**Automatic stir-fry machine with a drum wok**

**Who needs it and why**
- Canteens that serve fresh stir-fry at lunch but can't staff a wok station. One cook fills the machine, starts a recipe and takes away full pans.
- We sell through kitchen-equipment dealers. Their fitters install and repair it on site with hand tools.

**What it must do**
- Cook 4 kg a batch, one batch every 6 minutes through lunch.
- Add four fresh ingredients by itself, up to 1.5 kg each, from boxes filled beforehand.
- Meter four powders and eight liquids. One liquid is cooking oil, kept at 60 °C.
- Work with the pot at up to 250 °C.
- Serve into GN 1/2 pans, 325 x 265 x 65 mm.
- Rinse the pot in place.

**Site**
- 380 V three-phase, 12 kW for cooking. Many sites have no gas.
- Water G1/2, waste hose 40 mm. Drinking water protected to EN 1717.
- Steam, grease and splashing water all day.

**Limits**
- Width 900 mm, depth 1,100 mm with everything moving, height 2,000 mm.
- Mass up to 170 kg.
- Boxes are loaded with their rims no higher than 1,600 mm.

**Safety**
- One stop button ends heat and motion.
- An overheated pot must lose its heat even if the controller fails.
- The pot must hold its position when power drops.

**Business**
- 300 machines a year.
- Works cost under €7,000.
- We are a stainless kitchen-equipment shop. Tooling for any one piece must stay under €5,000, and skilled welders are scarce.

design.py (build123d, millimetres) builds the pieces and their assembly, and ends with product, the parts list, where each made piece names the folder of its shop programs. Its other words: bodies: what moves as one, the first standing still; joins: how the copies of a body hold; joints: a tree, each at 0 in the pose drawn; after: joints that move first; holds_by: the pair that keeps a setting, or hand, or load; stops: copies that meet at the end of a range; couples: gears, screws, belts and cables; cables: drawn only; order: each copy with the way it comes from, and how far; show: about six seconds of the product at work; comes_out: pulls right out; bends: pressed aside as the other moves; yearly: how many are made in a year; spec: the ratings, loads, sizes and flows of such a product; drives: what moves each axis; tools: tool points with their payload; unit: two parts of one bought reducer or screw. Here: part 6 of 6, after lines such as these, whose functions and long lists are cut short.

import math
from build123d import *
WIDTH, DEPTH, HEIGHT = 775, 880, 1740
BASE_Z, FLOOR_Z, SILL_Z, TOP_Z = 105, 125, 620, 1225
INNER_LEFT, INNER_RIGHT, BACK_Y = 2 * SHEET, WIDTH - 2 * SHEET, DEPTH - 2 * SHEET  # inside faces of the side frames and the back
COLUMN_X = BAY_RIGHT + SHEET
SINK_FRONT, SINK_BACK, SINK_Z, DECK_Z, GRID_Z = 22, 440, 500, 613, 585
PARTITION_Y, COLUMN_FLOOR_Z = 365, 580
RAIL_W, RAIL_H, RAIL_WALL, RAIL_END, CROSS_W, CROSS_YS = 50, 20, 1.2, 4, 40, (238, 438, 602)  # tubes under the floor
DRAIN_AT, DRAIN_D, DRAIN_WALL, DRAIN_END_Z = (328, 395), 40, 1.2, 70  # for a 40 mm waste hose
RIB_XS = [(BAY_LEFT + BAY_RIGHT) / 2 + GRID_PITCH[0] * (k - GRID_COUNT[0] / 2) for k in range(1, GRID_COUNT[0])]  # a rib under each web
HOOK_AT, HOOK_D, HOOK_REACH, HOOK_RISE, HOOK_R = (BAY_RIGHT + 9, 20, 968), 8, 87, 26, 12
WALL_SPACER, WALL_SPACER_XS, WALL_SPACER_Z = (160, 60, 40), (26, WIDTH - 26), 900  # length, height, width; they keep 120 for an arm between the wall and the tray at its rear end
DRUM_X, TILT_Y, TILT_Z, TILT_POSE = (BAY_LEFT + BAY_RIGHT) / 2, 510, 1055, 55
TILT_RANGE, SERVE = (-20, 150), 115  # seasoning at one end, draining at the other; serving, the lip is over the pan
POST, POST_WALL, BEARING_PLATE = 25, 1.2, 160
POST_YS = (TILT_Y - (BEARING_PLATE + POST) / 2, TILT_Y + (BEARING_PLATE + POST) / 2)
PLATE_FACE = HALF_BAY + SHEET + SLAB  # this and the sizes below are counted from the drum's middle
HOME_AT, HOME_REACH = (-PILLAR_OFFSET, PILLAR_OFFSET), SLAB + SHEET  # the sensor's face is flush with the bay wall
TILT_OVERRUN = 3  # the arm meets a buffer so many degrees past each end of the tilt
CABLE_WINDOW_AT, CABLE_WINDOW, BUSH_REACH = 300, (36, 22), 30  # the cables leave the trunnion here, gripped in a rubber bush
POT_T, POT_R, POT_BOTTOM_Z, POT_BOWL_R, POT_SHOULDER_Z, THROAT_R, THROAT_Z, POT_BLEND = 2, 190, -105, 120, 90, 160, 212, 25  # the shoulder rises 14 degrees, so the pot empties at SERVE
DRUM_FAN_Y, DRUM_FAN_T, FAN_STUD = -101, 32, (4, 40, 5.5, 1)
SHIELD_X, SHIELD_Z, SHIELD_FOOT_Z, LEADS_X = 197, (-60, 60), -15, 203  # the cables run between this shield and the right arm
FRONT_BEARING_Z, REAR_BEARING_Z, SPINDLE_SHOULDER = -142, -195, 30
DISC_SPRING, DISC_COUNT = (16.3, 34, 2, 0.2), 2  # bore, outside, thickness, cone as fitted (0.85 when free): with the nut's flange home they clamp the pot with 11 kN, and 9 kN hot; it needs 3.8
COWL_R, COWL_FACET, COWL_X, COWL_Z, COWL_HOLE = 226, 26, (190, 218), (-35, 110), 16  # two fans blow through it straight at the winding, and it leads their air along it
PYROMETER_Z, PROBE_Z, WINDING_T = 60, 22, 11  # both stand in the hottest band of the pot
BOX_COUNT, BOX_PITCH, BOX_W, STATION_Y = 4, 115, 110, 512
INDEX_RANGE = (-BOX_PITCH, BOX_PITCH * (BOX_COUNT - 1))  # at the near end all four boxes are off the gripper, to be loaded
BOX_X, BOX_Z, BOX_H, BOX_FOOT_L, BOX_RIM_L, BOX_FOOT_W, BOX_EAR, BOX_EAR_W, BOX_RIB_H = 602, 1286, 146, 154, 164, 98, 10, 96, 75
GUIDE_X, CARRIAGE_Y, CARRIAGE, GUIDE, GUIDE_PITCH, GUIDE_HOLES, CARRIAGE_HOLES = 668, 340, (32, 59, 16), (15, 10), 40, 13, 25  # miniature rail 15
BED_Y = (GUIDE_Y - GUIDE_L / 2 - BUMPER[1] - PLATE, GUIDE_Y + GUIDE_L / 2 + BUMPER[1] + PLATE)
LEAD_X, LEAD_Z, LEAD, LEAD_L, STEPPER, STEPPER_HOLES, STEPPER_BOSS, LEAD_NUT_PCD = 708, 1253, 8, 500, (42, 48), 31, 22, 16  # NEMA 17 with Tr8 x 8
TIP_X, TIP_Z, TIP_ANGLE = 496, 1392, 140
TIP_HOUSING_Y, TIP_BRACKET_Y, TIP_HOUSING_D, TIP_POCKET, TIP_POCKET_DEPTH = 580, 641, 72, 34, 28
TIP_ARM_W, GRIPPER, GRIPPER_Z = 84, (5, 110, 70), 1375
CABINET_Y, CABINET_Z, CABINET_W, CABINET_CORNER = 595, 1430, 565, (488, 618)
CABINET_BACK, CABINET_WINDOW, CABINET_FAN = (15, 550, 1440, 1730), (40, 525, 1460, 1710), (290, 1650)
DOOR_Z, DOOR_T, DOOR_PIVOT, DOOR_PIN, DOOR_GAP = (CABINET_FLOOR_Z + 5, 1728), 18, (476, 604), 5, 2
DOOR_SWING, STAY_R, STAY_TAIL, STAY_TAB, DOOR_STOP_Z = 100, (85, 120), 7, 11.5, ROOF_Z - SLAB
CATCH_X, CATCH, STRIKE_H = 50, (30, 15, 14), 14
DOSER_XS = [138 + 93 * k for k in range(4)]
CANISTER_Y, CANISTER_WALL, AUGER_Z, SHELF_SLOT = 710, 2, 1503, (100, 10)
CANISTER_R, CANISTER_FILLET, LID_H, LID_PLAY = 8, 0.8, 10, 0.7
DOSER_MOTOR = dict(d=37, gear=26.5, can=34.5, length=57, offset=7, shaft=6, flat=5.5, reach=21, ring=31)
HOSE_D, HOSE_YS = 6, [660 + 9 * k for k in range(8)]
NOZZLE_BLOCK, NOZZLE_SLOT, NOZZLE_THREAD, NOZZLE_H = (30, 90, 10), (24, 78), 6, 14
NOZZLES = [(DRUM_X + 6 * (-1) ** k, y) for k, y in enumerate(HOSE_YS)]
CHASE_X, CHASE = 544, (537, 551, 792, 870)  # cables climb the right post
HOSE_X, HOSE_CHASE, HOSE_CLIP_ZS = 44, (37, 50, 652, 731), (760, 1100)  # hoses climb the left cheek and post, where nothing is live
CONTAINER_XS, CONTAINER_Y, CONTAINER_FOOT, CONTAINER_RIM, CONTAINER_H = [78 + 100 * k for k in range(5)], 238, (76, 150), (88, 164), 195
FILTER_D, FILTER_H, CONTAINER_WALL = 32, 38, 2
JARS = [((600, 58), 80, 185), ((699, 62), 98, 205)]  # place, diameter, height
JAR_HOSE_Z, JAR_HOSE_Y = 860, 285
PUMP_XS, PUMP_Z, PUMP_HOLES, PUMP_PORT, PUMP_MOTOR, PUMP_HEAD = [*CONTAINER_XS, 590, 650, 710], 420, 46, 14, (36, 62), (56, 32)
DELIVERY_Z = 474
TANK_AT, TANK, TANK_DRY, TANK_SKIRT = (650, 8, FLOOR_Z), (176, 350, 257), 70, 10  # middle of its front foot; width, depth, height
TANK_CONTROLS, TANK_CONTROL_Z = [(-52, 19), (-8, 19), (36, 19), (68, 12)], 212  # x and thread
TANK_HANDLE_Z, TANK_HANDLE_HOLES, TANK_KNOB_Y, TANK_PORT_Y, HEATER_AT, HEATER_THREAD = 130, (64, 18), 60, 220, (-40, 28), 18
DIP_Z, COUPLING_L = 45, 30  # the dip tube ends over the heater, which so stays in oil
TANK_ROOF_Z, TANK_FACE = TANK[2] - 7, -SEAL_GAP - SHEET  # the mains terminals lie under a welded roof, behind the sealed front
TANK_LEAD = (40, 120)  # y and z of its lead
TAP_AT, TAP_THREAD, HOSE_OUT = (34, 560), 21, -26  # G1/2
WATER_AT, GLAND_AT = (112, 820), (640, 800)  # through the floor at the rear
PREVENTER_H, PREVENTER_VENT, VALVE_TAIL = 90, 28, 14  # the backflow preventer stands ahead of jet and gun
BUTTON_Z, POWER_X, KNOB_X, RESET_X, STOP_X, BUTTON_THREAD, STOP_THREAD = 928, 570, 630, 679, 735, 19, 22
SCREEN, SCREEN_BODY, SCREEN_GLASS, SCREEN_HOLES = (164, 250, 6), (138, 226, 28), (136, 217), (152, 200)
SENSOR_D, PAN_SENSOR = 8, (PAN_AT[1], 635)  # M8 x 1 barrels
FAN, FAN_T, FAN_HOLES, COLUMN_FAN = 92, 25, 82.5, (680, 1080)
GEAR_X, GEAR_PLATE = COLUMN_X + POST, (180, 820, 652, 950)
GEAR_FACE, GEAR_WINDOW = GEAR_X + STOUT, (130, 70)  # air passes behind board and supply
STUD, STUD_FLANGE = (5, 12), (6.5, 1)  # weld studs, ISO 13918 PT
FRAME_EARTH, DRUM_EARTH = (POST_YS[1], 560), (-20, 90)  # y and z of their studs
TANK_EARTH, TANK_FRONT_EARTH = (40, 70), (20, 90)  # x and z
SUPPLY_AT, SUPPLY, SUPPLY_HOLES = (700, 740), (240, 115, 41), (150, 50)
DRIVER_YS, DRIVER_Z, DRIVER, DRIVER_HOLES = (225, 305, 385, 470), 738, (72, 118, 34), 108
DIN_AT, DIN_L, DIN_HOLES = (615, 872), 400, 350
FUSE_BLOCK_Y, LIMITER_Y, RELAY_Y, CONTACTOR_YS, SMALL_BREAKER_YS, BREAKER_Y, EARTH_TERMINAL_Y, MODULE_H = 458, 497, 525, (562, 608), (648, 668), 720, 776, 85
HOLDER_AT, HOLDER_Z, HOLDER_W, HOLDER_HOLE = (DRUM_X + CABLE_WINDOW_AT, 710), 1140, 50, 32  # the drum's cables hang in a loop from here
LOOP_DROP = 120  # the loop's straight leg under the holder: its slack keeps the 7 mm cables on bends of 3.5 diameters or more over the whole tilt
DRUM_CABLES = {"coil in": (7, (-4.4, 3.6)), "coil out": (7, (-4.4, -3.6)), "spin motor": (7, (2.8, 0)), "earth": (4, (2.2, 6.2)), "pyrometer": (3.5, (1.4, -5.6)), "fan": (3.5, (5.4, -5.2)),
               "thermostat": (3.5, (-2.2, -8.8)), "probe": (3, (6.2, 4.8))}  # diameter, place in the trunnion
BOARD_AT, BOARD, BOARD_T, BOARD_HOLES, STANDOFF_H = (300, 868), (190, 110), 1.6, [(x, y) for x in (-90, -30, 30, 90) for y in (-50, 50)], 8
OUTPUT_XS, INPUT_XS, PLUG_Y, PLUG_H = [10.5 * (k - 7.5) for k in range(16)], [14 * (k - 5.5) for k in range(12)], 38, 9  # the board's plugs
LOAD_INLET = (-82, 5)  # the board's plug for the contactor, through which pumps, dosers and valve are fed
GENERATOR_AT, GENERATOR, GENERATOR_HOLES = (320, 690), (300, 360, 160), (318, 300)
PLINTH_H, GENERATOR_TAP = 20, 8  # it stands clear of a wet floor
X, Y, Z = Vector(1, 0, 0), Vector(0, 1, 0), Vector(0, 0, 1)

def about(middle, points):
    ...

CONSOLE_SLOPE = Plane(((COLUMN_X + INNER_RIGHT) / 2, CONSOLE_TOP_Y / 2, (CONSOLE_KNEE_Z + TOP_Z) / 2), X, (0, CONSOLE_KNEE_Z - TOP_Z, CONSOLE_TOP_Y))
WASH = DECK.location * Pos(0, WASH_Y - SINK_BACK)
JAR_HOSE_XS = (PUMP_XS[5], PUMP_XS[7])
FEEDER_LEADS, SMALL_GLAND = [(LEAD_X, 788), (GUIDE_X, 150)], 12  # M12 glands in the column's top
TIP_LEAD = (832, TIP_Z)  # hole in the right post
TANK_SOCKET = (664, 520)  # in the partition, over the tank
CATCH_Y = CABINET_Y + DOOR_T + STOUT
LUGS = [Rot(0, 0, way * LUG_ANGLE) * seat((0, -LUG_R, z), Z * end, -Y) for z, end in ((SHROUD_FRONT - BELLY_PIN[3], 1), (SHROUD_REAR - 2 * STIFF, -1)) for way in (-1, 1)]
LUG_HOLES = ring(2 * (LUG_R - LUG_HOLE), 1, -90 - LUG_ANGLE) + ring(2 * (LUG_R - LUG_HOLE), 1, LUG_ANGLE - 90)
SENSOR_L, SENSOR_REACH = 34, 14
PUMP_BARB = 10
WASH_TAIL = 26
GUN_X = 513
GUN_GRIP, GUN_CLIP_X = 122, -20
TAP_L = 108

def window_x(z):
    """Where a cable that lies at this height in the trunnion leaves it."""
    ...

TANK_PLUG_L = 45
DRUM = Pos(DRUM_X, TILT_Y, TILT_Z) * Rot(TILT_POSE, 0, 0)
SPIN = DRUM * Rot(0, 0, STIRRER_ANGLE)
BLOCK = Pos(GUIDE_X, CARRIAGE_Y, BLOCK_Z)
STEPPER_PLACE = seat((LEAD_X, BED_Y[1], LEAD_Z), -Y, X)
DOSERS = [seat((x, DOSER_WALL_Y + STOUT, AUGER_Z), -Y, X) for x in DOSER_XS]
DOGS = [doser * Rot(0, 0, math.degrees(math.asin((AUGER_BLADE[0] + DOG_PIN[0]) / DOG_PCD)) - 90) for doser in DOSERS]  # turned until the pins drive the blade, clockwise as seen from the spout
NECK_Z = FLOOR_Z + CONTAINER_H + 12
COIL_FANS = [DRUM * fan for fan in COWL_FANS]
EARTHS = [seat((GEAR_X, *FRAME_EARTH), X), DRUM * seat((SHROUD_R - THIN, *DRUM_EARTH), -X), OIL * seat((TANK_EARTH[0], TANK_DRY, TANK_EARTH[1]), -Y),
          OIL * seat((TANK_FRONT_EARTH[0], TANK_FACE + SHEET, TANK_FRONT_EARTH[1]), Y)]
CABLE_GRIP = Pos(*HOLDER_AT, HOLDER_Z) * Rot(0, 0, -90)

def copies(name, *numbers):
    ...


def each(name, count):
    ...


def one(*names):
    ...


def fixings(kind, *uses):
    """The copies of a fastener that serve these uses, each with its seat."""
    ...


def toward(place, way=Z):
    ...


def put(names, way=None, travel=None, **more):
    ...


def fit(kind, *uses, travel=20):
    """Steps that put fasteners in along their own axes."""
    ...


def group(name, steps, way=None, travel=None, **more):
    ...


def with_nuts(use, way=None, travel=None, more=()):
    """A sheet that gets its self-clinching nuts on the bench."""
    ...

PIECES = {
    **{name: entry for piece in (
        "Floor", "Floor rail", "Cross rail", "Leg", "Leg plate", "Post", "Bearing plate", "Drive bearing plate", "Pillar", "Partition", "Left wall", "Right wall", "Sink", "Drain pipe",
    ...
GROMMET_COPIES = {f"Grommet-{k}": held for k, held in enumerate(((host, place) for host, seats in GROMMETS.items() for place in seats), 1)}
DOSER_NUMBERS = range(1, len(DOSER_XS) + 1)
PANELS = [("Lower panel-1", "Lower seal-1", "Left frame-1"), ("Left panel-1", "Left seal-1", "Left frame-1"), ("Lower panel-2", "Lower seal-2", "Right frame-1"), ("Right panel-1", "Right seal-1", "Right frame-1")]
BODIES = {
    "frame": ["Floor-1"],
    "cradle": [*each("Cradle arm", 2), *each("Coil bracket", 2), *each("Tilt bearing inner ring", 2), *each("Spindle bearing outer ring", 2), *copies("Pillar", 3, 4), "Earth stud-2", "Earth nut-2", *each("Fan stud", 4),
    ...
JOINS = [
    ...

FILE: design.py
    *([f"Canister-{k}", "Doser shelf-1", "rests"] for k in DOSER_NUMBERS), *([f"Canister lid-{k}", f"Canister-{k}", "rests"] for k in DOSER_NUMBERS),
    *([f"Box shell-{k}", comb, "rests"] for k in range(1, BOX_COUNT) for comb in each("Tray comb", 2)),
]

# ---------------------------------------------------------------- order of assembly
MOUTH, TAIL, CROWN, KEEL, KEY_WAY = toward(DRUM), toward(DRUM, -Z), toward(DRUM, Y), toward(DRUM, -Y), toward(SPIN, X)


def bearing(name, k):
    return [f"{name} bearing outer ring-{k}", f"{name} bearing inner ring-{k}"]


def moves(*legs):
    return [[round(v, 3) for v in Vector(*way) * length] for way, length in legs]


def grommets(host, *way_out):
    """Steps that push a sheet's grommets in from their seats' side."""
    return [put(name, path=moves((toward(place), 12), *way_out)) for name, (sheet, place) in GROMMET_COPIES.items() if sheet == host]


WELD_BODY = [
    *with_nuts("plinth"),
    put(each("Floor rail", 2), -Z, 40), put(each("Cross rail", len(CROSS_YS)), -Z, 40), put(each("Leg", 4), -Z, 40), put(each("Leg plate", 4), -Z, 20),
    *group("left upright", [put("Bearing plate-1"), put("Post-1", -Y, 30), put("Post-2", Y, 30)], Z, 50),
    *group("right upright", [put("Drive bearing plate-1"), put(each("Pillar", 2), X, 20), put("Post-3", -Y, 30), put("Post-4", Y, 30), put([*each("Plate stud", 4), "Earth stud-1"], X, 20)], Z, 50),
    put("Partition-1", -Y, 400), put("Drain pipe-1", Z, 700), put("Left wall-1", Z, 700), *with_nuts("guard", Z, 700, more=[put("Cable holder-1", X, 10)]), put("Sink-1", Z, 950),
    put("Column floor-1", X, 250), put("Niche-1", X, 250), put("Front-1", -Y, 30),
    *with_nuts("left", -X, 30), put("Cheek cap-1", -Y, 600), *with_nuts("feeder", X, 260), *with_nuts("right", X, 30),
    *with_nuts("back", Y, 30, more=[put(each("Wall spacer", len(WALL_SPACER_XS)), Y, 20)]), put("Cabinet post-1", X, 250), put("Cabinet left-1", -Y, 600),
    *group("cabinet deck", [put("Cabinet floor-1"), *fit("Cover nut", "catch", travel=6), put("Pivot nut-1", Z, 6), put("Nozzle block-1", -Z, 20), put("Tip bracket-1", -Z, 20),
                            *with_nuts("shelf", Z, 20, more=[put(each("Dock", len(DOSER_XS)), -Y, 10)])], path=moves((Z, 5), (-Y, 320))),
    put("Cabinet right-1", Z, 320), *group("roof", [put("Roof-1"), put("Door stop-1", -Z, 20), put("Door pin-1", -Z, 20)], Z, 30), put("Feeder bed-1", Z, 520), put(each("Toe", 4), -Z, 40),
]
BUILD_DRUM = [  # every screw in the drum and on a drive goes in with thread-locker, and the housings are warmed to take their bearings
    put("Cradle beam-1"), *fit("Spindle nut", "spindle", travel=50), put(copies("Pillar", 3, 4), TAIL, 50), put("Cradle arm-1", -X, 20),
    *group("right arm", [put("Cradle arm-2"), put("Cable shield-1", -X, 20)], X, 20),
    *with_nuts("cap", TAIL, 20, more=fit("Cover nut", "belly", travel=6)),
    *group("shroud", [put("Shroud-1"), put("Home flag-1", X, 10), put("Earth stud-2", -X, 20), put("Earth nut-2", -X, 20)], CROWN, 470), *with_nuts("coil 1", MOUTH, 180), *with_nuts("coil 2", MOUTH, 180),
    *group("shroud front", [put("Shroud front-1"), put(each("Belly pin", len(LUG_HOLES)), TAIL, 20)], MOUTH, 40), put("Shroud collar-1", MOUTH, 20),
    *group("spindle unit", [
        put("Spindle-1"), put(bearing("Spindle", 1), MOUTH, 100), put(bearing("Spindle", 2), TAIL, 110), put("Spindle housing-1", TAIL, 170),
        *group("seal cap", [put("Seal cap-1"), put("Spindle seal-1", MOUTH, 15)], MOUTH, 85), put(one("Spin key", "Hub key"), KEY_WAY, 50)], MOUTH, 560),
    *fit("Spindle screw", "spindle", travel=400),
    *group("spin drive", [put(one("Spin gearbox", "Spin worm wheel", "Spin motor")), put("Spin torque plate-1", MOUTH, 20), *fit("Gearbox screw", "spin box")], TAIL, 100), *fit("Drive screw", "spin pillars", travel=100),
    *group("coil", [put("Coil-1"), put(one("Pyrometer", "Pot probe"), KEEL, 30)], KEEL, 220),
    *group("cowl", [put("Coil cowl-1"), *(put(f"Coil fan-{k}", toward(fan), 20) for k, fan in enumerate(COIL_FANS, 1)), *fit("Fan screw", "coil")], KEEL, 220), *fit("Unit screw", "coil 1", "coil 2", travel=200),
    *group("pot", [put("Pot-1"), put("Pot hub-1", TAIL, 40), put("Pot doubler-1", MOUTH, 390), put("Mouth ring-1", MOUTH, 40), put("Stirrer pin-1", MOUTH, 360)], MOUTH, 390),
    put("Hub O-ring-1", MOUTH, 370), *group("stirrer", [put("Stirrer collar-1"), put("Stirrer-1", KEY_WAY, 20)], path=moves((MOUTH, 36.5), (KEY_WAY, -20), (MOUTH, 20), (KEY_WAY, -20), (MOUTH, 330))),
    *(put(name, MOUTH, 360) for name in [*each("Disc spring", DISC_COUNT), "Hub O-ring-2"]), put("Pot nut-1", MOUTH, 360),
    *group("drive cap", [put("Drive cap-1"), put(each("Fan stud", 4), MOUTH, 90), put("Fan hood-1", TAIL, 10), put("Drum fan-1", MOUTH, 90), *fit("Lock nut", "drum fan", travel=60)], TAIL, 90),
    *fit("Cover screw", "cap", travel=90),
]
UNDER_DRUM = moves((TAIL, 12), (KEEL, 35), (MOUTH, 950))
HANG_DRUM = [
    *group("drum", BUILD_DRUM, MOUTH, 1100), put("Idle trunnion-1", -X, 100), put("Drive trunnion-1", X, 300), *fit("Trunnion screw", "both", travel=280),
    *(step for k, way in ((1, -X), (2, X)) for step in group(f"tilt housing {k}", [put(f"Tilt housing-{k}"), put(bearing("Tilt", k), -way, 45), put(f"Race circlip-{k}", -way, 20),
                                                                                           put(f"Tilt seal-{k}", -way, 15), put(f"Housing O-ring-{k}", -way, 15)], way, 270)),
    *fit("Housing screw", "tilt", travel=260), put("Tilt circlip-1", X, 230), put("Home sensor-1", X, 260), put(one("Tilt key", "Cable bush"), path=moves((TAIL, 25), (X, 230))),
    *group("tilt drive", [put(one("Tilt gearbox", "Tilt worm wheel", "Tilt motor")), put("Tilt torque plate-1", -X, 20), *fit("Drive screw", "tilt box")], X, 190), *fit("Drive screw", "tilt pillars", travel=190),
    put("Stop arm-1", X, 90), put("Stop pin-1", MOUTH, 45), *group("tilt stop", [put("Buffer bar-1"), put(each("Tilt buffer", 2), Z, 20)], X, 90), *fit("Buffer screw", "tilt stop", travel=90),
    *group("belly", [put("Belly-1"), put(each("Belly lug", len(LUGS)), CROWN, 200)], path=UNDER_DRUM),  # it comes off again with the drum in its bearings
    put(list(fixings("Cover screw", "belly")), path=UNDER_DRUM),
]
INTO_COLUMN = moves((Y, 170), (X, 230))
FIT_ELECTRICS = [
    *grommets("Partition-1", (-Z, 60), (-Y, 380)), *grommets("Niche-1", (-Y, 140)), *grommets("Column floor-1", (Z, 100), (X, 200)), *grommets("Right wall-1", (Y, 70)),
    *group("hook", [put("Gun hook-1"), put("Hook nut-1", X, 20)], -X, 30), *(put(name, path=moves((X, 15), (Y, 170), (X, 240))) for name in ("Hook washer-1", "Hook nut-2")),
    put(each("Hose clip", len(HOSE_CLIP_ZS)), -X, 60),
    put("Cable grip-1", path=moves((Z, 20), (X, 230))),
    put(one("Screen", "Screen glass"), toward(CONSOLE_SLOPE.location), 50),
    *(put(name, path=moves((toward(place), 12), (Y, 170), (-Z, 80), (X, 220))) for name, place in fixings("Cover screw", "screen").items()),
    put(one("Power button", "Heat knob", "Reset button", "Stop guard"), -Y, 40), put("Stop button-1", -Y, 60),
    *(put(name, path=INTO_COLUMN) for name in [*each("Panel nut", 3), "Stop nut-1", "Stop contacts-1"]),
    put("Pan sensor-1", path=moves((X, 30), (Z, 40), (X, 240))), put("Sensor nut-1", path=moves((-X, 30), (-Y, 220))),
    put("Fan-1", path=moves((-Y, 40), (Z, 25), (X, 150))), *fit("Fan screw", "column"),
    put("Gland-1", -Z, 30), put("Gland nut-1", path=moves((Z, 40), (X, 160))), put("Earth nut-1", path=moves((X, 100), (Z, 120), (X, 130))),
    put("Backflow preventer-1", path=moves((Z, 60), (-Y, 30), (-X, 150))), put("Back nut-2", -Z, 60), put("Water valve-1", path=moves((Z, 30), (-X, 150))),
    put("Tap-1", -Y, 30), put("Back nut-1", path=moves((Y, 70), (-Z, 40), (-X, 60))),
    put("Wash nozzle-1", path=moves((toward(WASH), 40), (-Y, 490))), put("Small panel nut-3", path=moves((toward(WASH), -100), (-X, 320))),
    put(one("Tank socket", "Tank plug"), -Y, 400), put("Panel nut-7", path=moves((Y, 40), (X, 140))),
    put(each("Pump", len(PUMP_XS)), -Y, 440), *(put(name, path=moves((Y, 90), (-Z, 200), (Y, 60), (X, 760))) for name in fixings("Unit screw", "pumps")),
    *(put(name, path=moves((Z, 40), (Y, DEPTH + 10 - place.position.Y))) for name, place in fixings("Plinth post", "plinth").items()),
    *group("generator", [put("Generator-1"), put("Drip hood-1", Z, 170), *fit("Cover screw", "drip hood")], path=moves((Z, 5), (Y, 430))),
    *(put(name, path=moves((Z, 220), (Y, DEPTH + 10 - place.position.Y))) for name, place in fixings("Cover screw", "generator").items()),
    *group("switchgear", [
        put("Gear plate-1"), *fit("Cover nut", "drivers", "rail", travel=6), put(["Supply-1", *each("Motor driver", 3), "Stepper driver-1", "DIN rail-1"], X, 20), *fit("Cover screw", "supply", "rail", travel=50), *fit("Unit screw", "drivers", travel=50),
        put(["Breaker-1", *each("Small breaker", 2), *each("Contactor", 2), *one("Safety relay", "Pot limiter", "Fuse block", "Earth terminal")], X, 50), *fit("Standoff", "board", travel=110), put("Control board-1", X, 110), *fit("Motor screw", "board", travel=110)], X, 240),
    put(each("Plate nut", 4), X, 240),
]
FIT_CABINET = [
    *(step for k, dog in zip(DOSER_NUMBERS, DOGS) for step in group(f"doser drive {k}", [
        put([f"Doser motor-{k}", f"Doser motor shaft-{k}"]), *group(f"dog {k}", [put(f"Dog-{k}"), put(copies("Dog pin", 2 * k - 1, 2 * k), -Y, 15)], -Y, 20), put(f"Dog screw-{k}", toward(dog, X), 20)], Y, 120)),
    *fit("Motor screw", "dosers", travel=220), put(each("Dock O-ring", len(DOSER_XS)), -Y, 190), put(each("Nozzle", len(NOZZLES)), path=moves((Z, 24), (-Y, 150))),
    *group("shelf", [put("Doser shelf-1"), put(each("Canister guide", 2 * len(DOSER_XS)), Z, 10)], -Y, 210), *fit("Cover screw", "shelf", travel=210),
    *(step for k in DOSER_NUMBERS for step in group(f"canister {k}", [put(f"Canister-{k}"), put(f"Barrel-{k}", -Y, 130), put(f"Auger-{k}", Y, 170),
                                                                        put(f"Auger clip-{k}", -X, 20)], -Y, 200)),
    put(each("Canister lid", len(DOSER_XS)), path=moves((Z, LID_H + 2), (-Y, 200))),
    put("Catch-1", -Y, 50), *(put(name, path=moves((Z, 15), (-Y, 50))) for name in fixings("Cover screw", "catch")),
    *group("door", [put("Door-1"), put(one("Strike", "Door stay"), Y, 20), put("Pane tape-1", Y, 140), put("Pane-1", Y, 140), put("Door handle-1", -Y, 20), *fit("Unit screw", "handle", travel=30)],
           path=moves((-Z, 2.8), (-Y, 25), (-Z, 6), (-X, 42), (-Y, 150))),
    put("Pivot spacer-1", -Y, 40), put("Pivot screw-1", path=moves((-Z, 15), (-Y, 40))),
]
COVERED_SCREW = next(name for name, place in fixings("Rail screw", "rail").items() if abs(place.position.Y - CARRIAGE_Y) < CARRIAGE[1] / 2)
FIT_FEEDER = [
    put(["Guide rail-1", "Guide carriage-1"], Z, 60), put([name for name in fixings("Rail screw", "rail") if name != COVERED_SCREW], Z, 60), put(COVERED_SCREW, Z, 60, aside={"Guide carriage-1": [0, 100, 0]}),
    put(each("Bumper", 2), Z, 60), put("Carriage block-1", Z, 60), *fit("Block screw", "block", travel=60), put("Index sensor-1", -Y, 200),
    put(one("Stepper", "Lead screw", "Lead nut"), Y, LEAD_L + 20),
    *(put(name, path=moves((toward(place), 15), (Z, 60))) for name, place in {**fixings("Motor screw", "stepper"), **fixings("Rail screw", "nut")}.items() if place.position.Z >= LEAD_Z - 0.1),
    *(put(name, path=moves((-Y, 15), (X, 80))) for name, place in fixings("Motor screw", "stepper").items() if place.position.Z < LEAD_Z),
    put(each("Small gland", 2), Z, 60), *(put(f"Small gland nut-{k}", path=moves((-Z, 110), (Y, shift), (X, 140))) for k, shift in ((1, -10), (2, 30))),
    *group("feeder cover", [put("Feeder cover-1"), put("Feeder nose-1", -Y, 40), *(put([f"Glide backing-{k}", f"Glide strip-{k}"], Z, 10) for k in (1, 2))], path=moves((X, 7), (Z, 80))), *fit("Cover screw", "feeder", travel=70),
    put("Tray shim-1", X, 20), *group("tray", [put("Tray-1"), put(["Tray ramp-1", *each("Tray comb", 2)], Z, 50), put("Tray tab-1", -Z, 20), put("Tray front-1", -Y, 30)], Z, 60), *fit("Tray screw", "tray"),
    *(step for k in range(1, BOX_COUNT + 1) for step in group(f"box {k}", [put(f"Box shell-{k}"), put(f"Box end-{2 * k - 1}", -Y, 10), put(f"Box end-{2 * k}", Y, 10),
                                                                             put(f"Box plate-{k}", -X, 10), put(copies("Box hanger", 2 * k - 1, 2 * k), -X, 10), put(copies("Box rib", 2 * k - 1, 2 * k), X, 20)], Z, 160)),
    put(one("Tip motor", "Tip motor shaft"), Y, 280), put("Tip shaft-1", -Y, 120), put("Motor pin-1", -X, 40),
    *group("tip housing", [put("Tip housing-1"), put("Tip bush-1", -Y, 20), put("Tip bush-2", Y, 50)], -Y, 130), *fit("Tip screw", "tip", travel=140),
    *group("tip arm", [put("Tip arm-1"), put("Tip hub-1", Y, 100), put("Gripper-1", X, 10), *group("tip chute", [put("Tip chute-1"), put("Chute side-1", -Y, 10), put("Chute side-2", Y, 10)], Z, 20),
                       put("Detent spring-1", -Z, 60), *fit("Unit screw", "detent"), put(list(fixings("Lock nut", "detent")), path=moves((Y, 10), (-X, 15), (-Z, 50)))], -Y, 500), put("Tip pin-1", -X, 40),
    *group("guard", [put("Guard-1"), put("Guard foot-1", Y, 10), put("Guard chute-1", Y, 10)], Z, 240), *fit("Cover screw", "guard"),
]
BUILD_TANK = [
    *with_nuts("tank"), put("Tank side-1", -X, 10), *group("tank bulkhead", [put("Tank bulkhead-1"), put("Earth stud-3", -Y, 20)], X, 190), put("Tank lead side-1", X, 20), put("Cord bush-1", X, 15),
    *group("heater", [put("Oil heater-1"), put("Heater seal-1", -Y, 30)], path=moves((Y, 26), (Z, 260))), put(["Heater nut-1", "Earth nut-3"], -Y, 90), put("Tank seal-1", -Y, 10),
    *with_nuts("tank handle", -Y, 50, more=[
        *fit("Cover nut", "tank plate", travel=6), put("Earth stud-4", Y, 20), put("Earth nut-4", Y, 20), put(one("Tank thermostat", "Green lamp", "Red lamp", "Tank fuse", "Tank handle", "Tank plate"), -Y, 40),
        put([*copies("Panel nut", 4, 5, 6), "Small panel nut-1"], Y, 35), *fit("Cover screw", "tank handle", "tank plate")]), *fit("Cover screw", "tank"),
    *group("tank lid", [put("Tank lid-1"), put("Lid knob-1", Z, 10), *fit("Unit screw", "knob"), put("Tank port-1", Z, 250), put("Small panel nut-2", -Z, 250), put("Hose coupling-6", Y, 20)], Z, 250),
]
CLOSE_AND_FILL = [
    *(step for k, ((panel, seal, _), way) in enumerate(zip(PANELS, (-X, -X, X, X)), 1)
      for step in [put(seal, way, 10), *group(f"panel {k}", [put(panel), put(copies("Panel rib", 2 * k - 1, 2 * k), -way, 20), put(f"Pull-{k}", way, 20)], way, 30)]),
    *group("cabinet back", [put("Cabinet back-1"), put("Fan-2", -Y, 10), *fit("Fan screw", "cabinet")], Y, 40), put("Rear panel-1", Y, 10), *fit("Cover screw", "left", "right", "back"),
    *(step for k in range(1, len(CONTAINER_XS) + 1) for step in group(f"container {k}", [put([f"Container-{k}", f"Foot filter-{k}"]), put(f"Hose coupling-{k}", Z, 20)], -Y, 380)),
    put(one("Small jar", "Large jar"), -Y, 160), *group("oil tank", BUILD_TANK, -Y, 400),
    put("Strainer-1", path=moves((Z, 165), (-Y, 480))), *group("grid", [put("Grid-1"), put(each("Grid rib", len(RIB_XS)), -Z, 100), put("Pan stop-1", Z, 10)], path=moves((Z, 122), (-Y, 480))),
    put("Pan-1", path=moves((Z, 40), (-Y, 430))),
    put(one("Rinse gun", "Rinse gun trigger", "Rinse gun nozzle"), path=moves((Z, 12), (-Y, 50))),
]
ORDER = WELD_BODY + HANG_DRUM + FIT_ELECTRICS + FIT_CABINET + FIT_FEEDER + CLOSE_AND_FILL

SILICONE, MAINS, LEAD_GREY, EARTH = "white silicone", "black rubber", "grey plastic", "#9fc33a plastic"
THIN_LEAD, MOTOR_LEAD = 3.5, 6
LANE, HOSE_LANE = 5, 9  # leads and hoses lie side by side at these pitches


def way_points(diameter, corners, body="frame", place=Pos()):
    """Points and directions along straight runs that are joined by bends of three diameters' radius."""
    corners = [(place * Pos(*corner)).position for corner in corners]
    ways = [(b - a).normalized() for a, b in zip(corners, corners[1:])]
    points = [(corners[0], ways[0])]
    for corner, before, after in zip(corners[1:], ways, ways[1:]):
        reach = 3.05 * diameter * math.tan(math.radians(before.get_angle(after)) / 2)
        points += [(corner - before * reach, before), (corner + after * reach, after)]
    return [[body, [round(v, 2) for v in point], [round(v, 4) for v in way]] for point, way in [*points, (corners[-1], ways[-1])]]


def cable(diameter, finish, *corners):
    return {"d": diameter, "finish": finish, "through": way_points(diameter, corners)}


def cradle_cable(diameter, finish, *corners):
    return {"d": diameter, "finish": finish, "through": way_points(diameter, corners, "cradle", DRUM)}


def drum_cable(name, finish, inside, outside):
    """From a unit in the drum through the hollow trunnion, in a hanging loop to the grip, and on to the switchgear."""
    diameter, (y, z) = DRUM_CABLES[name]
    x, depth, _ = (CABLE_GRIP * Pos(y, z)).position
    turning = way_points(diameter, [*inside, (LEADS_X, y, z), (window_x(z), y, z), (window_x(z), y, -BUSH_REACH - 4)], "cradle", DRUM)
    fixed = way_points(diameter, [(x, depth, HOLDER_Z - LOOP_DROP), *outside(x, depth)])
    return {"d": diameter, "finish": finish, "through": turning + fixed}


def plug(x, row):
    return GEAR_FACE + STANDOFF_H + BOARD_T + PLUG_H, BOARD_AT[0] + x, BOARD_AT[1] + row * PLUG_Y


def from_output(k, depth, *corners):
    """A lead of the lower row of plugs: out to its lane and back along the column."""
    _, y, z = plug(OUTPUT_XS[k], -1)
    return [plug(OUTPUT_XS[k], -1), (OUTPUT_LANES[k], y, z), (OUTPUT_LANES[k], depth, z), *corners]


def from_input(k, lane, *corners):
    """A lead of the upper row of plugs."""
    _, y, z = plug(INPUT_XS[k], 1)
    return [plug(INPUT_XS[k], 1), (lane, y, z), *corners]


def to_nozzle(k):
    """From a pump across in front of the generator, back along the left side, up the cheek and down onto a nozzle's barb."""
    (x, y), top, across, along = NOZZLES[k], CABINET_Z + NOZZLE_H + 21, POST_YS[0] + POST / 2 + HOSE_LANE * k, PUMP_XS[0] + 4 + HOSE_LANE * k
    crossing = [(PUMP_XS[k], across, DELIVERY_Z), (along, across, DELIVERY_Z)] if k else [(PUMP_XS[k], across, DELIVERY_Z)]
    return [*crossing, (along, y, DELIVERY_Z), (HOSE_X, y, DELIVERY_Z), (HOSE_X, y, top), (x, y, top), (x, y, CABINET_Z + NOZZLE_H)]


OUTPUT_LANES = [758 - LANE * k for k in range(len(OUTPUT_XS))]
INPUT_YS, INPUT_Z = [BOARD_AT[0] + x for x in INPUT_XS], BOARD_AT[1] + PLUG_Y
LOAD_PLUG = (plug(0, 0)[0], *about(BOARD_AT, [LOAD_INLET])[0])
BARB_Y, SUCTION_Z, PUMP_REAR = PARTITION_Y - PUMP_HEAD[1] - PUMP_BARB, PUMP_Z - PUMP_PORT, PARTITION_Y + PUMP_MOTOR[1]
MODULE_TOP, MODULE_FOOT, TERMINAL_X = DIN_AT[1] + MODULE_H / 2, DIN_AT[1] - MODULE_H / 2, GEAR_FACE + 51
DRIVER_FOOT, DRIVER_X = DRIVER_Z - DRIVER[1] / 2 + 11, GEAR_FACE + 23
SUPPLY_END, SUPPLY_X = SUPPLY_AT[0] - SUPPLY[0] / 2 + 17, GEAR_FACE + 33
GENERATOR_SIDE, GENERATOR_LEAD_Z = GENERATOR_AT[0] + GENERATOR[0] / 2, FLOOR_Z + PLINTH_H + 105
VALVE_Z, WASH_FEED = FLOOR_Z + PREVENTER_H, tuple((WASH * Pos(0, 0, -84)).position)
(DRIVES_Y, HEAT_Y), (TANK_BREAKER_Y, SUPPLY_BREAKER_Y) = CONTACTOR_YS, SMALL_BREAKER_YS
HEAT_CABLE, EARTH_WIRE = 13, 4.5  # four cores of 4 mm2, and one
TANK_X, TANK_Y, _ = TANK_AT
CONTROL_XS, CONTROL_Y, CONTROL_Z = [TANK_X + x for x, _ in TANK_CONTROLS], TANK_Y + TANK_FACE + 30, FLOOR_Z + TANK_CONTROL_Z
CORD_X, LEAD_Y, CORD_Z = TANK_X + 113, TANK_Y + TANK_LEAD[0], FLOOR_Z + TANK_LEAD[1]
GUN_FOOT = (GUN_X, HOSE_OUT + 10, HOOK_AT[2] - GUN_GRIP)

HOSES = [
    # from the containers, the jars and the oil tank to the pumps; containers and tank part at their couplings
    *(cable(HOSE_D, SILICONE, (x, CONTAINER_Y, FLOOR_Z + CONTAINER_WALL + FILTER_H), (x, CONTAINER_Y, NECK_Z - 10)) for x in CONTAINER_XS),
    *(cable(HOSE_D, SILICONE, (x, CONTAINER_Y, NECK_Z + COUPLING_L), (x, CONTAINER_Y, SUCTION_Z), (x, BARB_Y, SUCTION_Z)) for x in CONTAINER_XS),
    *(cable(HOSE_D, SILICONE, (*at, SILL_Z + 6), (*at, JAR_HOSE_Z), (at[0], 165, JAR_HOSE_Z), (at[0], 165, 606), (x, 235, 606), (x, JAR_HOSE_Y, 606), (x, JAR_HOSE_Y, SUCTION_Z), (x, BARB_Y, SUCTION_Z))
      for (at, _, _), x in zip(JARS, JAR_HOSE_XS)),
    cable(HOSE_D, "black rubber NBR", (TANK_X, TANK_Y + TANK_PORT_Y + 20 + COUPLING_L, SUCTION_Z), (TANK_X, BARB_Y, SUCTION_Z)),
    # from the pumps to the nozzles over the drum, and from the wash valve to the jet in the deck
    *(cable(HOSE_D, SILICONE, (x, BARB_Y, PUMP_Z + PUMP_PORT), (x, BARB_Y - 20, PUMP_Z + PUMP_PORT), (x, BARB_Y - 20, DELIVERY_Z), *to_nozzle(k)) for k, x in enumerate(PUMP_XS)),
    cable(HOSE_D, "blue plastic", (WATER_AT[0], WATER_AT[1] - 69, VALVE_Z + 26), (WATER_AT[0], 732, VALVE_Z + 26), (WATER_AT[0], 732, WASH_FEED[2]), (WATER_AT[0], *WASH_FEED[1:]), WASH_FEED,
          tuple((WASH * Pos(0, 0, -WASH_TAIL)).position)),
    # water to the tap, and from the tap to the rinse gun
    cable(12, "blue plastic", (*WATER_AT, VALVE_Z + 60), (*WATER_AT, 380), (18, WATER_AT[1], 380), (18, WATER_AT[1], TAP_AT[1]), (18, 130, TAP_AT[1]), (TAP_AT[0], 70, TAP_AT[1]), (TAP_AT[0], 16, TAP_AT[1])),
    cable(14, "chrome", (TAP_AT[0] + TAP_L, HOSE_OUT, TAP_AT[1]), (205, HOSE_OUT, TAP_AT[1]), (352, HOSE_OUT, 478), (488, HOSE_OUT, 506), (GUN_X - 8, HOSE_OUT, 660), (*GUN_FOOT[:2], 780), GUN_FOOT),
]

# Supply rails
#   3 x 380 V + N + PE, 20 A: cord 5 x 4 mm2, gland, 32 A residual-current breaker; PE to the earth block, and from there a wire each to frame, drum, generator, tank socket and 24 V supply
#   heat, 3 x 380 V 19 A: breaker to the four poles of contactor 2 in 4 x 4 mm2, three phases and neutral; the three phases on to the generator; two litz leads to the coil
#   230 V 1.3 A: one phase and the neutral from contactor 2, 10 A breaker 1, socket and plug, three-core cord to the oil tank's fuse, thermostat, heater, lamps and two earth studs
#   230 V 4.9 A: breaker, 10 A breaker 2, the 24 V supply of 42 A
#   drives, 24 V 33 A at most: supply, two poles of contactor 1 and a 0 V lead to the fuse block, and a pair of its own to each driver, fused 15, 20, 10 and 4 A; the tipper runs only while the tilt is braked
#   logic, 24 V 2.2 A: supply, the board's inlet, fused 7 A; the board makes its own 5 V
#   loads, 24 V 3.6 A: from the board in a pair through the third pole of contactor 1, and back to a plane of their own, fused 5 A
# Loads
#   tilt motor, brake and encoder: motor driver 1, 7 A, limited to 11 A, one hybrid cable
#   spin motor and Hall sensors: motor driver 2, 10 A, 20 A peak, one hybrid cable through the trunnion
#   tip motor, brake and encoder: motor driver 3, 4 A, 9 A peak; index stepper: stepper driver, 2 A
#   eight pumps, four dosers, wash valve: thirteen outputs on the load rail; five fans: three outputs on the logic rail, so they run on after a stop
#   the dosers' outputs drive one way only: their motors are wired to turn clockwise, as seen from the spout
#   column and cabinet fans share an output; the drum's fan and the coil's pair have one each, in one four-core cable through the trunnion
#   power button, knob, screen, door switch, pan sensor, two home sensors, pyrometer: the board's inputs; drivers and generator: its RS-485 bus
#   the tipper moves only while the door switch is closed and the drum stands mouth up; tilt and index run only while the tipper's absolute encoder reads down
#   stop button: two channels to the safety relay, which drops both contactors, and with them heat, oil heater, drives, dosers, pumps and valve, and tells the board
#   reset button: to the relay, which closes on nothing else; the power button's second pole feeds the relay
#   the coil of contactor 2 lies in series with the safety relay, the pot limiter, and the coil's thermostat and thermal fuse (a pair through the trunnion)
#   pot limiter: its own thermocouple slides on the pot, and it drops the heat at 290 C or on a broken lead, whatever board and pyrometer do
#   the board heats only while the pyrometer gives 2 V or more and the spin driver reports that the pot turns
POWER = [
    cable(14, MAINS, (GLAND_AT[0], BACK_Y, 45), (*GLAND_AT, 45), (*GLAND_AT, 690), (TERMINAL_X, BREAKER_Y, 770), (TERMINAL_X, BREAKER_Y, MODULE_FOOT)),
    # protective earth: cord, frame, generator, tank socket, 24 V supply
    *(cable(EARTH_WIRE, EARTH, (x, y, MODULE_FOOT), (x, y, 812), *corners) for x, y, corners in (
        (GEAR_FACE + 28, 776, [(GLAND_AT[0] - 3, 776, 812), (GLAND_AT[0] - 3, GLAND_AT[1] - 9, 700)]),
        (GEAR_FACE + 11, 788, [(GEAR_FACE + 11, 850, 812), (GEAR_FACE + 11, 850, FRAME_EARTH[1]), (GEAR_X + STUD[1], *FRAME_EARTH)]),
        (GEAR_FACE + 19, 788, [(GEAR_FACE + 19, 856, 812), (GEAR_FACE + 19, 856, GENERATOR_LEAD_Z), (GENERATOR_SIDE, 856, GENERATOR_LEAD_Z)]),
        (GEAR_FACE + 28, 768, [(TANK_SOCKET[0] + 6, 768, 812), (TANK_SOCKET[0] + 6, 768, TANK_SOCKET[1]), (TANK_SOCKET[0] + 6, PARTITION_Y + 20, TANK_SOCKET[1])]),
        (GEAR_FACE + 28, 761, [(614, 761, 812), (606, 761, 715), (622, 660, 715), (622, SUPPLY_END - 8, 715), (SUPPLY_X - 10, SUPPLY_END - 8, 715)]))),
    cable(HEAT_CABLE, MAINS, (TERMINAL_X, BREAKER_Y - 20, MODULE_TOP), (TERMINAL_X, BREAKER_Y - 20, 960), (TERMINAL_X, HEAT_Y, 960), (TERMINAL_X, HEAT_Y, MODULE_TOP)),
    cable(HEAT_CABLE, MAINS, (TERMINAL_X, HEAT_Y, MODULE_FOOT), (TERMINAL_X, HEAT_Y, 500), (TERMINAL_X, 640, 420), (TERMINAL_X, 640, GENERATOR_LEAD_Z), (GENERATOR_SIDE, 640, GENERATOR_LEAD_Z)),
    cable(MOTOR_LEAD, MAINS, (590, BREAKER_Y, MODULE_TOP), (590, BREAKER_Y, 940), (590, SUPPLY_BREAKER_Y, 940), (590, SUPPLY_BREAKER_Y, MODULE_TOP)),
    cable(MOTOR_LEAD, MAINS, (600, SUPPLY_BREAKER_Y, MODULE_FOOT), (600, SUPPLY_BREAKER_Y, 808), (640, SUPPLY_BREAKER_Y, 808), (640, SUPPLY_BREAKER_Y, 700), (640, SUPPLY_END - 8, 700),
          (SUPPLY_X - 10, SUPPLY_END - 8, 700)),
    cable(MOTOR_LEAD, MAINS, (585, HEAT_Y - 12, MODULE_FOOT), (585, HEAT_Y - 12, 808), (585, TANK_BREAKER_Y, 808), (585, TANK_BREAKER_Y, MODULE_FOOT)),
    cable(MOTOR_LEAD, MAINS, (612, TANK_BREAKER_Y, MODULE_TOP), (612, TANK_BREAKER_Y, 936), (TANK_SOCKET[0], TANK_BREAKER_Y, 936), (TANK_SOCKET[0], TANK_BREAKER_Y, TANK_SOCKET[1]),
          (TANK_SOCKET[0], PARTITION_Y + 20, TANK_SOCKET[1])),
    cable(MOTOR_LEAD, MAINS, (TANK_SOCKET[0], PARTITION_Y - TANK_PLUG_L, TANK_SOCKET[1]), (TANK_SOCKET[0], 260, TANK_SOCKET[1]), (CORD_X, 260, TANK_SOCKET[1]), (CORD_X, 260, CORD_Z),
          (CORD_X, LEAD_Y, CORD_Z), (700, LEAD_Y, CORD_Z), (CONTROL_XS[3] - 2, CONTROL_Y - 3, CONTROL_Z - 5)),
    cable(2.5, EARTH, (703, LEAD_Y + 2, 280), (TANK_X + TANK_EARTH[0], LEAD_Y, 260), *(tuple((EARTHS[2] * Pos(0, 0, reach)).position) for reach in (TANK_DRY - TANK_LEAD[0], STUD[1]))),
    cable(2.5, EARTH, *(tuple((EARTHS[k] * Pos(0, 0, reach)).position) for k, reach in ((2, STUD[1]), (2, 25), (3, 25), (3, STUD[1])))),
    # in the tank: fuse, green lamp, thermostat, heater, red lamp
    *(cable(2.5, "brown plastic", (CONTROL_XS[a] + shift, CONTROL_Y, CONTROL_Z + rise), (CONTROL_XS[a] + shift, CONTROL_Y + 12, CONTROL_Z + rise), (CONTROL_XS[b] - shift, CONTROL_Y + 12, CONTROL_Z + rise),
            (CONTROL_XS[b] - shift, CONTROL_Y, CONTROL_Z + rise)) for a, b, shift, rise in ((3, 1, -3, 2), (1, 0, -3, 2), (0, 2, 0, -4))),
    cable(4, "brown plastic", (CONTROL_XS[0] - 5, CONTROL_Y, CONTROL_Z), (CONTROL_XS[0] - 5, CONTROL_Y + 22, CONTROL_Z), (CONTROL_XS[0] - 5, CONTROL_Y + 22, 260), (TANK_X + HEATER_AT[0], CONTROL_Y, 200),
          (TANK_X + HEATER_AT[0], CONTROL_Y, FLOOR_Z + HEATER_AT[1]), (TANK_X + HEATER_AT[0], TANK_Y + TANK_DRY - 21.5, FLOOR_Z + HEATER_AT[1])),
    # 24 V
    cable(MOTOR_LEAD, "red plastic", (SUPPLY_X, SUPPLY_END, 780), (SUPPLY_X, DRIVES_Y + 12, 780), (SUPPLY_X, DRIVES_Y + 12, MODULE_FOOT)),
    cable(MOTOR_LEAD, "red plastic", (GEAR_FACE + 10, DRIVES_Y - 12, MODULE_FOOT), (GEAR_FACE + 10, DRIVES_Y - 12, 808), (GEAR_FACE + 10, FUSE_BLOCK_Y + 16, 808), (GEAR_FACE + 10, FUSE_BLOCK_Y + 16, MODULE_FOOT)),
    cable(MOTOR_LEAD, "blue plastic", (SUPPLY_X, SUPPLY_END, 755), (GEAR_FACE + 18, 530, 755), (GEAR_FACE + 18, 530, 800), (GEAR_FACE + 18, FUSE_BLOCK_Y + 8, 800), (GEAR_FACE + 18, FUSE_BLOCK_Y + 8, MODULE_FOOT)),
    *(cable(MOTOR_LEAD, MAINS, (GEAR_FACE + 22, start, MODULE_FOOT), (GEAR_FACE + 22, start, 796), (lane, start, 796), (lane, y, z), (GEAR_FACE + DRIVER[2], y, z))
      for y, (shift, lane, z) in zip(DRIVER_YS, ((-4, 632, 770), (-11, 624, 770), (-18, 616, 760), (3, 626, 755))) for start in [FUSE_BLOCK_Y + shift]),
    cable(4, "red plastic", (617, DRIVES_Y, MODULE_FOOT), (617, DRIVES_Y, 806), (617, LOAD_PLUG[1], 806), (617, *LOAD_PLUG[1:]), LOAD_PLUG),
    cable(4, "red plastic", *from_input(11, 610, (610, 478, INPUT_Z), (610, 478, 745), (610, SUPPLY_END - 8, 745), (SUPPLY_X - 10, SUPPLY_END - 8, 745))),
]
MOTOR_CABLES = [
    cable(7, "orange plastic", (661, 780, 1005), (661, 822, 1005), (653, 822, 612), (653, DRIVER_YS[0], 612), (DRIVER_X, DRIVER_YS[0], 612), (DRIVER_X, DRIVER_YS[0], DRIVER_FOOT)),
    drum_cable("spin motor", "red silicone", [(-10, 110, -257), (120, 110, -257), (165, 85, -110), (LEADS_X, 70, 0)],
               lambda x, y: [(x, y, HOLDER_Z + 55), (604, 818, HOLDER_Z + 55), (604, 818, 624), (595, 700, 624), (595, DRIVER_YS[1] + 70, 624), (DRIVER_X, DRIVER_YS[1], 624), (DRIVER_X, DRIVER_YS[1], DRIVER_FOOT)]),
    cable(5, "orange plastic", (TIP_X, 812, TIP_Z), (TIP_X, TIP_LEAD[0], TIP_Z), (CHASE_X, TIP_LEAD[0], TIP_Z), (CHASE_X, TIP_LEAD[0], 636), (DRIVER_X - 8, 760, 636), (DRIVER_X - 8, DRIVER_YS[2], 636),
          (DRIVER_X - 8, DRIVER_YS[2], DRIVER_FOOT)),
    cable(4, "orange plastic", (LEAD_X, BED_Y[1] + STEPPER[1], LEAD_Z), (*FEEDER_LEADS[0], LEAD_Z), (*FEEDER_LEADS[0], 950), (675, FEEDER_LEADS[0][1], 900), (675, FEEDER_LEADS[0][1], 645),
          (675, DRIVER_YS[3], 645), (DRIVER_X, DRIVER_YS[3], 645), (DRIVER_X, DRIVER_YS[3], DRIVER_FOOT)),
    *(drum_cable(name, "red silicone", [(reach, -reach, z), (172, -172, z), (LEADS_X, -135, z), (LEADS_X, 6 * k - 98, z), (LEADS_X, 8 * k - 62, DRUM_CABLES[name][1][1])],
                 lambda x, y, k=k: [(x, y, HOLDER_Z + 30 + 8 * k), (x, 826 + 8 * k, HOLDER_Z + 30 + 8 * k), (x, 826 + 8 * k, GENERATOR_LEAD_Z), (GENERATOR_SIDE, 826 + 8 * k, GENERATOR_LEAD_Z)])
      for k, (name, reach, z) in enumerate((("coil in", 137, -48), ("coil out", 133.5, -58)))),
]
OUTPUTS = [
    *(from_output(k, y, (OUTPUT_LANES[k], y, PUMP_Z), (x - 10, y, PUMP_Z), (x - 10, PUMP_REAR, PUMP_Z)) for k, x in enumerate(PUMP_XS) for y in [480 - LANE * k]),
    *(from_output(8 + k, y, (OUTPUT_LANES[8 + k], y, 975), (CHASE_X, y, 975), (CHASE_X, y, z + 20), (x, y, z + 20), (x, y, z))
      for k, x in enumerate(DOSER_XS) for y, z in [(855 - LANE * k, AUGER_Z + DOSER_MOTOR["offset"] + DOSER_MOTOR["can"] / 2)]),
    from_output(12, 504, (OUTPUT_LANES[12], 504, 370), (WATER_AT[0], 504, 370), (WATER_AT[0] - 20, WATER_AT[1] - 38, 370), (WATER_AT[0], WATER_AT[1] - 38, VALVE_Z + 75)),
    from_output(13, 870, (OUTPUT_LANES[13], 870, COLUMN_FAN[1] - FAN / 2)),
    [(COLUMN_FAN[0] - FAN / 2, 864, COLUMN_FAN[1]), (CHASE_X, 864, COLUMN_FAN[1]), (CHASE_X, 864, CABINET_FAN[1]), (CABINET_FAN[0] + FAN / 2, 864, CABINET_FAN[1])],
    from_output(14, 420),  # into the sheath of the drum fan's cable
]
INPUTS = [
    from_input(0, 600, (600, 160, INPUT_Z), (POWER_X, 90, BUTTON_Z), (POWER_X, 30, BUTTON_Z)),
    from_input(1, KNOB_X, (KNOB_X, 160, INPUT_Z), (KNOB_X, 90, BUTTON_Z), (KNOB_X, 30, BUTTON_Z)),
    from_input(2, 690, (690, INPUT_YS[2], 950), (690, 800, 950), (690, 800, 985), (CHASE_X, 800, 985), (CHASE_X, 800, 1440), (500, 812, 1440), (CATCH_X, 812, 1440), (CATCH_X, CATCH_Y + CATCH[1], 1440)),
    from_input(3, 651, (651, INPUT_YS[3], 1020), tuple((CONSOLE_SLOPE.location * Pos(0, 0, -90)).position), tuple((CONSOLE_SLOPE.location * Pos(0, 0, -SCREEN_BODY[2])).position)),
    from_input(4, 660, (660, INPUT_YS[4], PAN_SENSOR[1]), (660, *PAN_SENSOR), (COLUMN_X + SENSOR_L - SENSOR_REACH, *PAN_SENSOR)),
    from_input(5, GUIDE_X, (GUIDE_X, INPUT_YS[5], 1100), (*FEEDER_LEADS[1], 1180), (*FEEDER_LEADS[1], LEAD_Z), (GUIDE_X, BED_Y[0] + SENSOR_REACH - SENSOR_L, LEAD_Z)),
    from_input(6, 592, (592, INPUT_YS[6], TILT_Z + HOME_AT[1]), (592, TILT_Y + HOME_AT[0], TILT_Z + HOME_AT[1]), (DRUM_X + PLATE_FACE + SENSOR_L - HOME_REACH, TILT_Y + HOME_AT[0], TILT_Z + HOME_AT[1])),
    # the bus: along the drivers, and to the generator
    from_input(8, 640, (640, 342, 860), (640, 342, 715), (640, DRIVER_YS[0], 715), (GEAR_FACE + DRIVER[2], DRIVER_YS[0], 715)),
    *([(GEAR_FACE + DRIVER[2], a + 20, 730), (GEAR_FACE + DRIVER[2] + 14, a + 20, 730), (GEAR_FACE + DRIVER[2] + 14, b - 20, 730), (GEAR_FACE + DRIVER[2], b - 20, 730)] for a, b in zip(DRIVER_YS, DRIVER_YS[1:])),
    from_input(9, 645, (645, 440, INPUT_Z), (645, 440, 790), (645, 540, 790), (645, 540, GENERATOR_LEAD_Z), (GENERATOR_SIDE, 540, GENERATOR_LEAD_Z)),
    # the safety relay: its message to the board, the stop, reset and power buttons, the coil of contactor 1, and through the pot limiter that of contactor 2
    from_input(10, 620, (620, RELAY_Y - 11.25, INPUT_Z)),
    [(STOP_X, 45, BUTTON_Z), (STOP_X, 420, BUTTON_Z), (STOP_X, RELAY_Y, 940), (TERMINAL_X + 12, RELAY_Y, 940), (TERMINAL_X + 12, RELAY_Y, MODULE_TOP)],
    [(RESET_X, 30, BUTTON_Z), (RESET_X, 420, BUTTON_Z), (RESET_X, RELAY_Y - 6, 934), (TERMINAL_X, RELAY_Y - 6, 934), (TERMINAL_X, RELAY_Y - 6, MODULE_TOP)],
    [(POWER_X, 30, BUTTON_Z + 5), (POWER_X, 150, BUTTON_Z + 5), (570, 200, 946), (570, RELAY_Y, 946), (570, RELAY_Y, MODULE_TOP)],
    *([(x, a, MODULE_TOP), (x, a, z), (x, b, z), (x, b, MODULE_TOP)] for x, a, b, z in ((590, RELAY_Y, DRIVES_Y - 12, 930), (590, RELAY_Y - 6, LIMITER_Y - 4, 930), (580, LIMITER_Y, HEAT_Y - 12, 936))),
]
DRUM_LEADS = [
    drum_cable("earth", "#9fc33a silicone", [(216, DRUM_EARTH[0], DRUM_EARTH[1] - STUD[0] / 2), (216, DRUM_EARTH[0], 74), (LEADS_X, DRUM_CABLES["earth"][1][0], 50)],
               lambda x, y: [(x, y, HOLDER_Z + 30), (624, y, HOLDER_Z + 30), (624, EARTH_TERMINAL_Y + 16, 985), (GEAR_FACE + 20, EARTH_TERMINAL_Y, 945), (GEAR_FACE + 20, EARTH_TERMINAL_Y, MODULE_TOP)]),
    drum_cable("pyrometer", SILICONE, [(0, -231, PYROMETER_Z), (0, -262, PYROMETER_Z), (0, -262, -90), (120, -235, -90), (LEADS_X, -150, -90), (LEADS_X, DRUM_CABLES["pyrometer"][1][0], -90)],
               lambda x, y: [(x, y, HOLDER_Z + 40), (x, INPUT_YS[7], HOLDER_Z + 40), (610, INPUT_YS[7], HOLDER_Z + 40), *from_input(7, 610)[::-1]]),
    drum_cable("probe", "green silicone", [(0, -231, PROBE_Z), (0, -250, PROBE_Z), (28, -250, PROBE_Z), (28, -250, 125), (150, -195, 125), (LEADS_X, -110, 125), (LEADS_X, 11, 125), (LEADS_X, 11, 30)],
               lambda x, y: [(x, y, HOLDER_Z + 52), (600, 400, HOLDER_Z + 52), (600, 400, 960), (598, LIMITER_Y, 960), (598, LIMITER_Y, MODULE_TOP)]),
    *(cradle_cable(THIN_LEAD, SILICONE, (way * FAN / 2, DRUM_FAN_Y - 20, -280), (way * 75, DRUM_FAN_Y - 20, -280), (way * 75, -140, -200), (way * 105, -215, -120), (way * 105, -215, (sum(COWL_Z) - FAN) / 2))
      for way in (-1, 1)),  # on from the drum fan to the coil's two
    drum_cable("thermostat", SILICONE, [(146, -114, -66), (175, -125, -80), (LEADS_X, -70, -80), (LEADS_X, DRUM_CABLES["thermostat"][1][0], -80)],
               lambda x, y: [(x, y, HOLDER_Z + 18), (562, 665, HOLDER_Z + 18), (562, 665, 957), (570, HEAT_Y + 14, 957), (570, HEAT_Y + 14, MODULE_TOP)]),
    drum_cable("fan", SILICONE, [(FAN / 2, DRUM_FAN_Y, -290), (100, DRUM_FAN_Y, -290), (150, -80, -115), (LEADS_X, DRUM_CABLES["fan"][1][0], -102)],
               lambda x, y: [(x, y, HOLDER_Z + 25), (x - 22, y, HOLDER_Z + 25), (x - 22, 810, HOLDER_Z + 25), (x - 22, 810, 955), (OUTPUT_LANES[15], 810, 955), *from_output(15, 810)[::-1]]),
]
CABLES = HOSES + POWER + MOTOR_CABLES + DRUM_LEADS + [cable(THIN_LEAD, LEAD_GREY, *corners) for corners in OUTPUTS + INPUTS]


def row(y):
    """The tray, and the fourth box in it, at this place."""
    return {"index": y, "box": y}


DRUM_CENTRE = [DRUM_X, TILT_Y, TILT_Z]
product = {
    "name": "Drum-wok stir-fry robot",
    "yearly": 300,
    "pieces": PIECES,
    "bodies": BODIES,
    "joins": JOINS,
    "joints": [
        {"name": "tilt", "type": "hinge", "on": "frame", "moves": "cradle", "at": DRUM_CENTRE, "axis": [1, 0, 0], "range": [end - TILT_POSE for end in TILT_RANGE]},
        {"name": "spin", "type": "hinge", "on": "cradle", "moves": "pot", "at": list((DRUM * Pos(0, 0, FRONT_BEARING_Z)).position), "axis": MOUTH},
        {"name": "index", "type": "slide", "on": "frame", "moves": "tray", "at": list(BLOCK.position), "axis": [0, 1, 0], "range": list(INDEX_RANGE)},
        {"name": "lead screw", "type": "hinge", "on": "frame", "moves": "lead screw", "at": list(STEPPER_PLACE.position), "axis": [0, 1, 0]},
        {"name": "tip", "type": "hinge", "on": "frame", "moves": "tipper", "at": [TIP_X, TIP_HOUSING_Y, TIP_Z], "axis": [0, -1, 0], "range": [0, TIP_ANGLE]},
        {"name": "box", "type": "slide", "on": "tipper", "moves": "box", "at": [BOX_X, STATION_Y, GRIPPER_Z], "axis": [0, 1, 0], "range": list(INDEX_RANGE), "comes_out": True,
         "after": {"tip": 20, "index": INDEX_RANGE[0]}},
        {"name": "door", "type": "hinge", "on": "frame", "moves": "door", "at": [*DOOR_PIVOT, DOOR_Z[0]], "axis": [0, 0, 1], "range": [0, DOOR_SWING],
         "holds_by": "hand"},  # a 30 N magnet holds it shut, and open it stays where the hand leaves it
        *({"name": f"doser {k}", "type": "hinge", "on": "frame", "moves": f"auger {k}", "at": list(doser.position), "axis": [0, 1, 0]} for k, doser in enumerate(DOSERS, 1)),  # the right-hand flight feeds the spout
    ],
    "stops": [{"joint": "tilt", "at": TILT_RANGE[0] - TILT_POSE - TILT_OVERRUN, "between": ["Stop arm-1", "Tilt buffer-2"]},
              {"joint": "tilt", "at": TILT_RANGE[1] - TILT_POSE + TILT_OVERRUN, "between": ["Stop arm-1", "Tilt buffer-1"]},
              {"joint": "index", "at": INDEX_RANGE[0], "between": ["Guide carriage-1", "Bumper-1"]}, {"joint": "index", "at": INDEX_RANGE[1], "between": ["Guide carriage-1", "Bumper-2"]},
              {"joint": "door", "at": 0, "between": ["Strike-1", "Catch-1"]}, {"joint": "door", "at": DOOR_SWING, "between": ["Door stay-1", "Door stop-1"]}],
    "couples": [{"follows": "lead screw", "drive": "index", "ratio": -360 / LEAD, "between": ["Lead screw-1", "Lead nut-1"], "unit": True}],
    "bends": [["Detent spring-1", f"Box hanger-{2 * BOX_COUNT}"]],
    "drives": [
        {"joint": "tilt", "by": ["Tilt gearbox-1", "Tilt worm wheel-1"], "rated": 80, "peak": 130, "speed": 36, "brake": True},  # 0.64 N m x 500 at 40 %, limited by the gearbox
        {"joint": "spin", "by": ["Spin gearbox-1", "Spin worm wheel-1"], "rated": 20, "peak": 40, "speed": 360},  # 0.64 N m x 50 at 63 %
        {"joint": "index", "by": ["Stepper-1", "Lead screw-1"], "rated": 100, "peak": 120, "speed": 80},
        {"joint": "tip", "by": ["Tip motor-1", "Tip motor shaft-1"], "rated": 10, "peak": 20, "speed": 90, "brake": True},
        *({"joint": f"doser {k}", "by": [f"Doser motor-{k}", f"Doser motor shaft-{k}"], "rated": 0.7, "peak": 2, "speed": 360} for k in DOSER_NUMBERS),
    ],
    "tools": [{"on": "Pot-1", "at": list((DRUM * Pos(0, -POT_R / 2, 30)).position), "payload_kg": 4}, {"on": f"Box shell-{BOX_COUNT}", "at": [BOX_X + BOX_FOOT_L / 2, STATION_Y, BOX_Z + BOX_H / 2], "payload_kg": 1.5}],
    "cables": CABLES,
    "order": ORDER,
    "show": [
        {"move": row(INDEX_RANGE[0]), "seconds": 0.5},
        {"move": {"tilt": -TILT_POSE, "spin": 180, **row(0)}, "seconds": 0.8},
        {"move": {"tip": TIP_ANGLE, "spin": 360}, "seconds": 0.9},
        {"move": {"tip": 0}, "seconds": 0.6},
        {"move": {"tilt": TILT_RANGE[0] - TILT_POSE, **{f"doser {k}": 360 for k in DOSER_NUMBERS}}, "seconds": 0.6},
        {"move": {"tilt": 0, "spin": 1080, **row(INDEX_RANGE[1])}, "seconds": 1.3},
        {"move": {"tilt": SERVE - TILT_POSE, "spin": 1440}, "seconds": 1},
        {"move": {"tilt": TILT_RANGE[1] - TILT_POSE, "spin": 1620}, "seconds": 0.5},
        {"move": {"tilt": 0, **row(0)}, "seconds": 1},
    ],
    "spec": {"size": [WIDTH, 1078, HEIGHT], "grams": 150000, "volts": 380, "watts": 12000, "hot": {"Pot-1": 250, "Oil heater-1": 60},
             "flows": [{"of": "water", "bar": 0, "in": [*DRAIN_AT, SINK_Z - 10], "out": [*DRAIN_AT, DRAIN_END_Z + 5]}]},
}
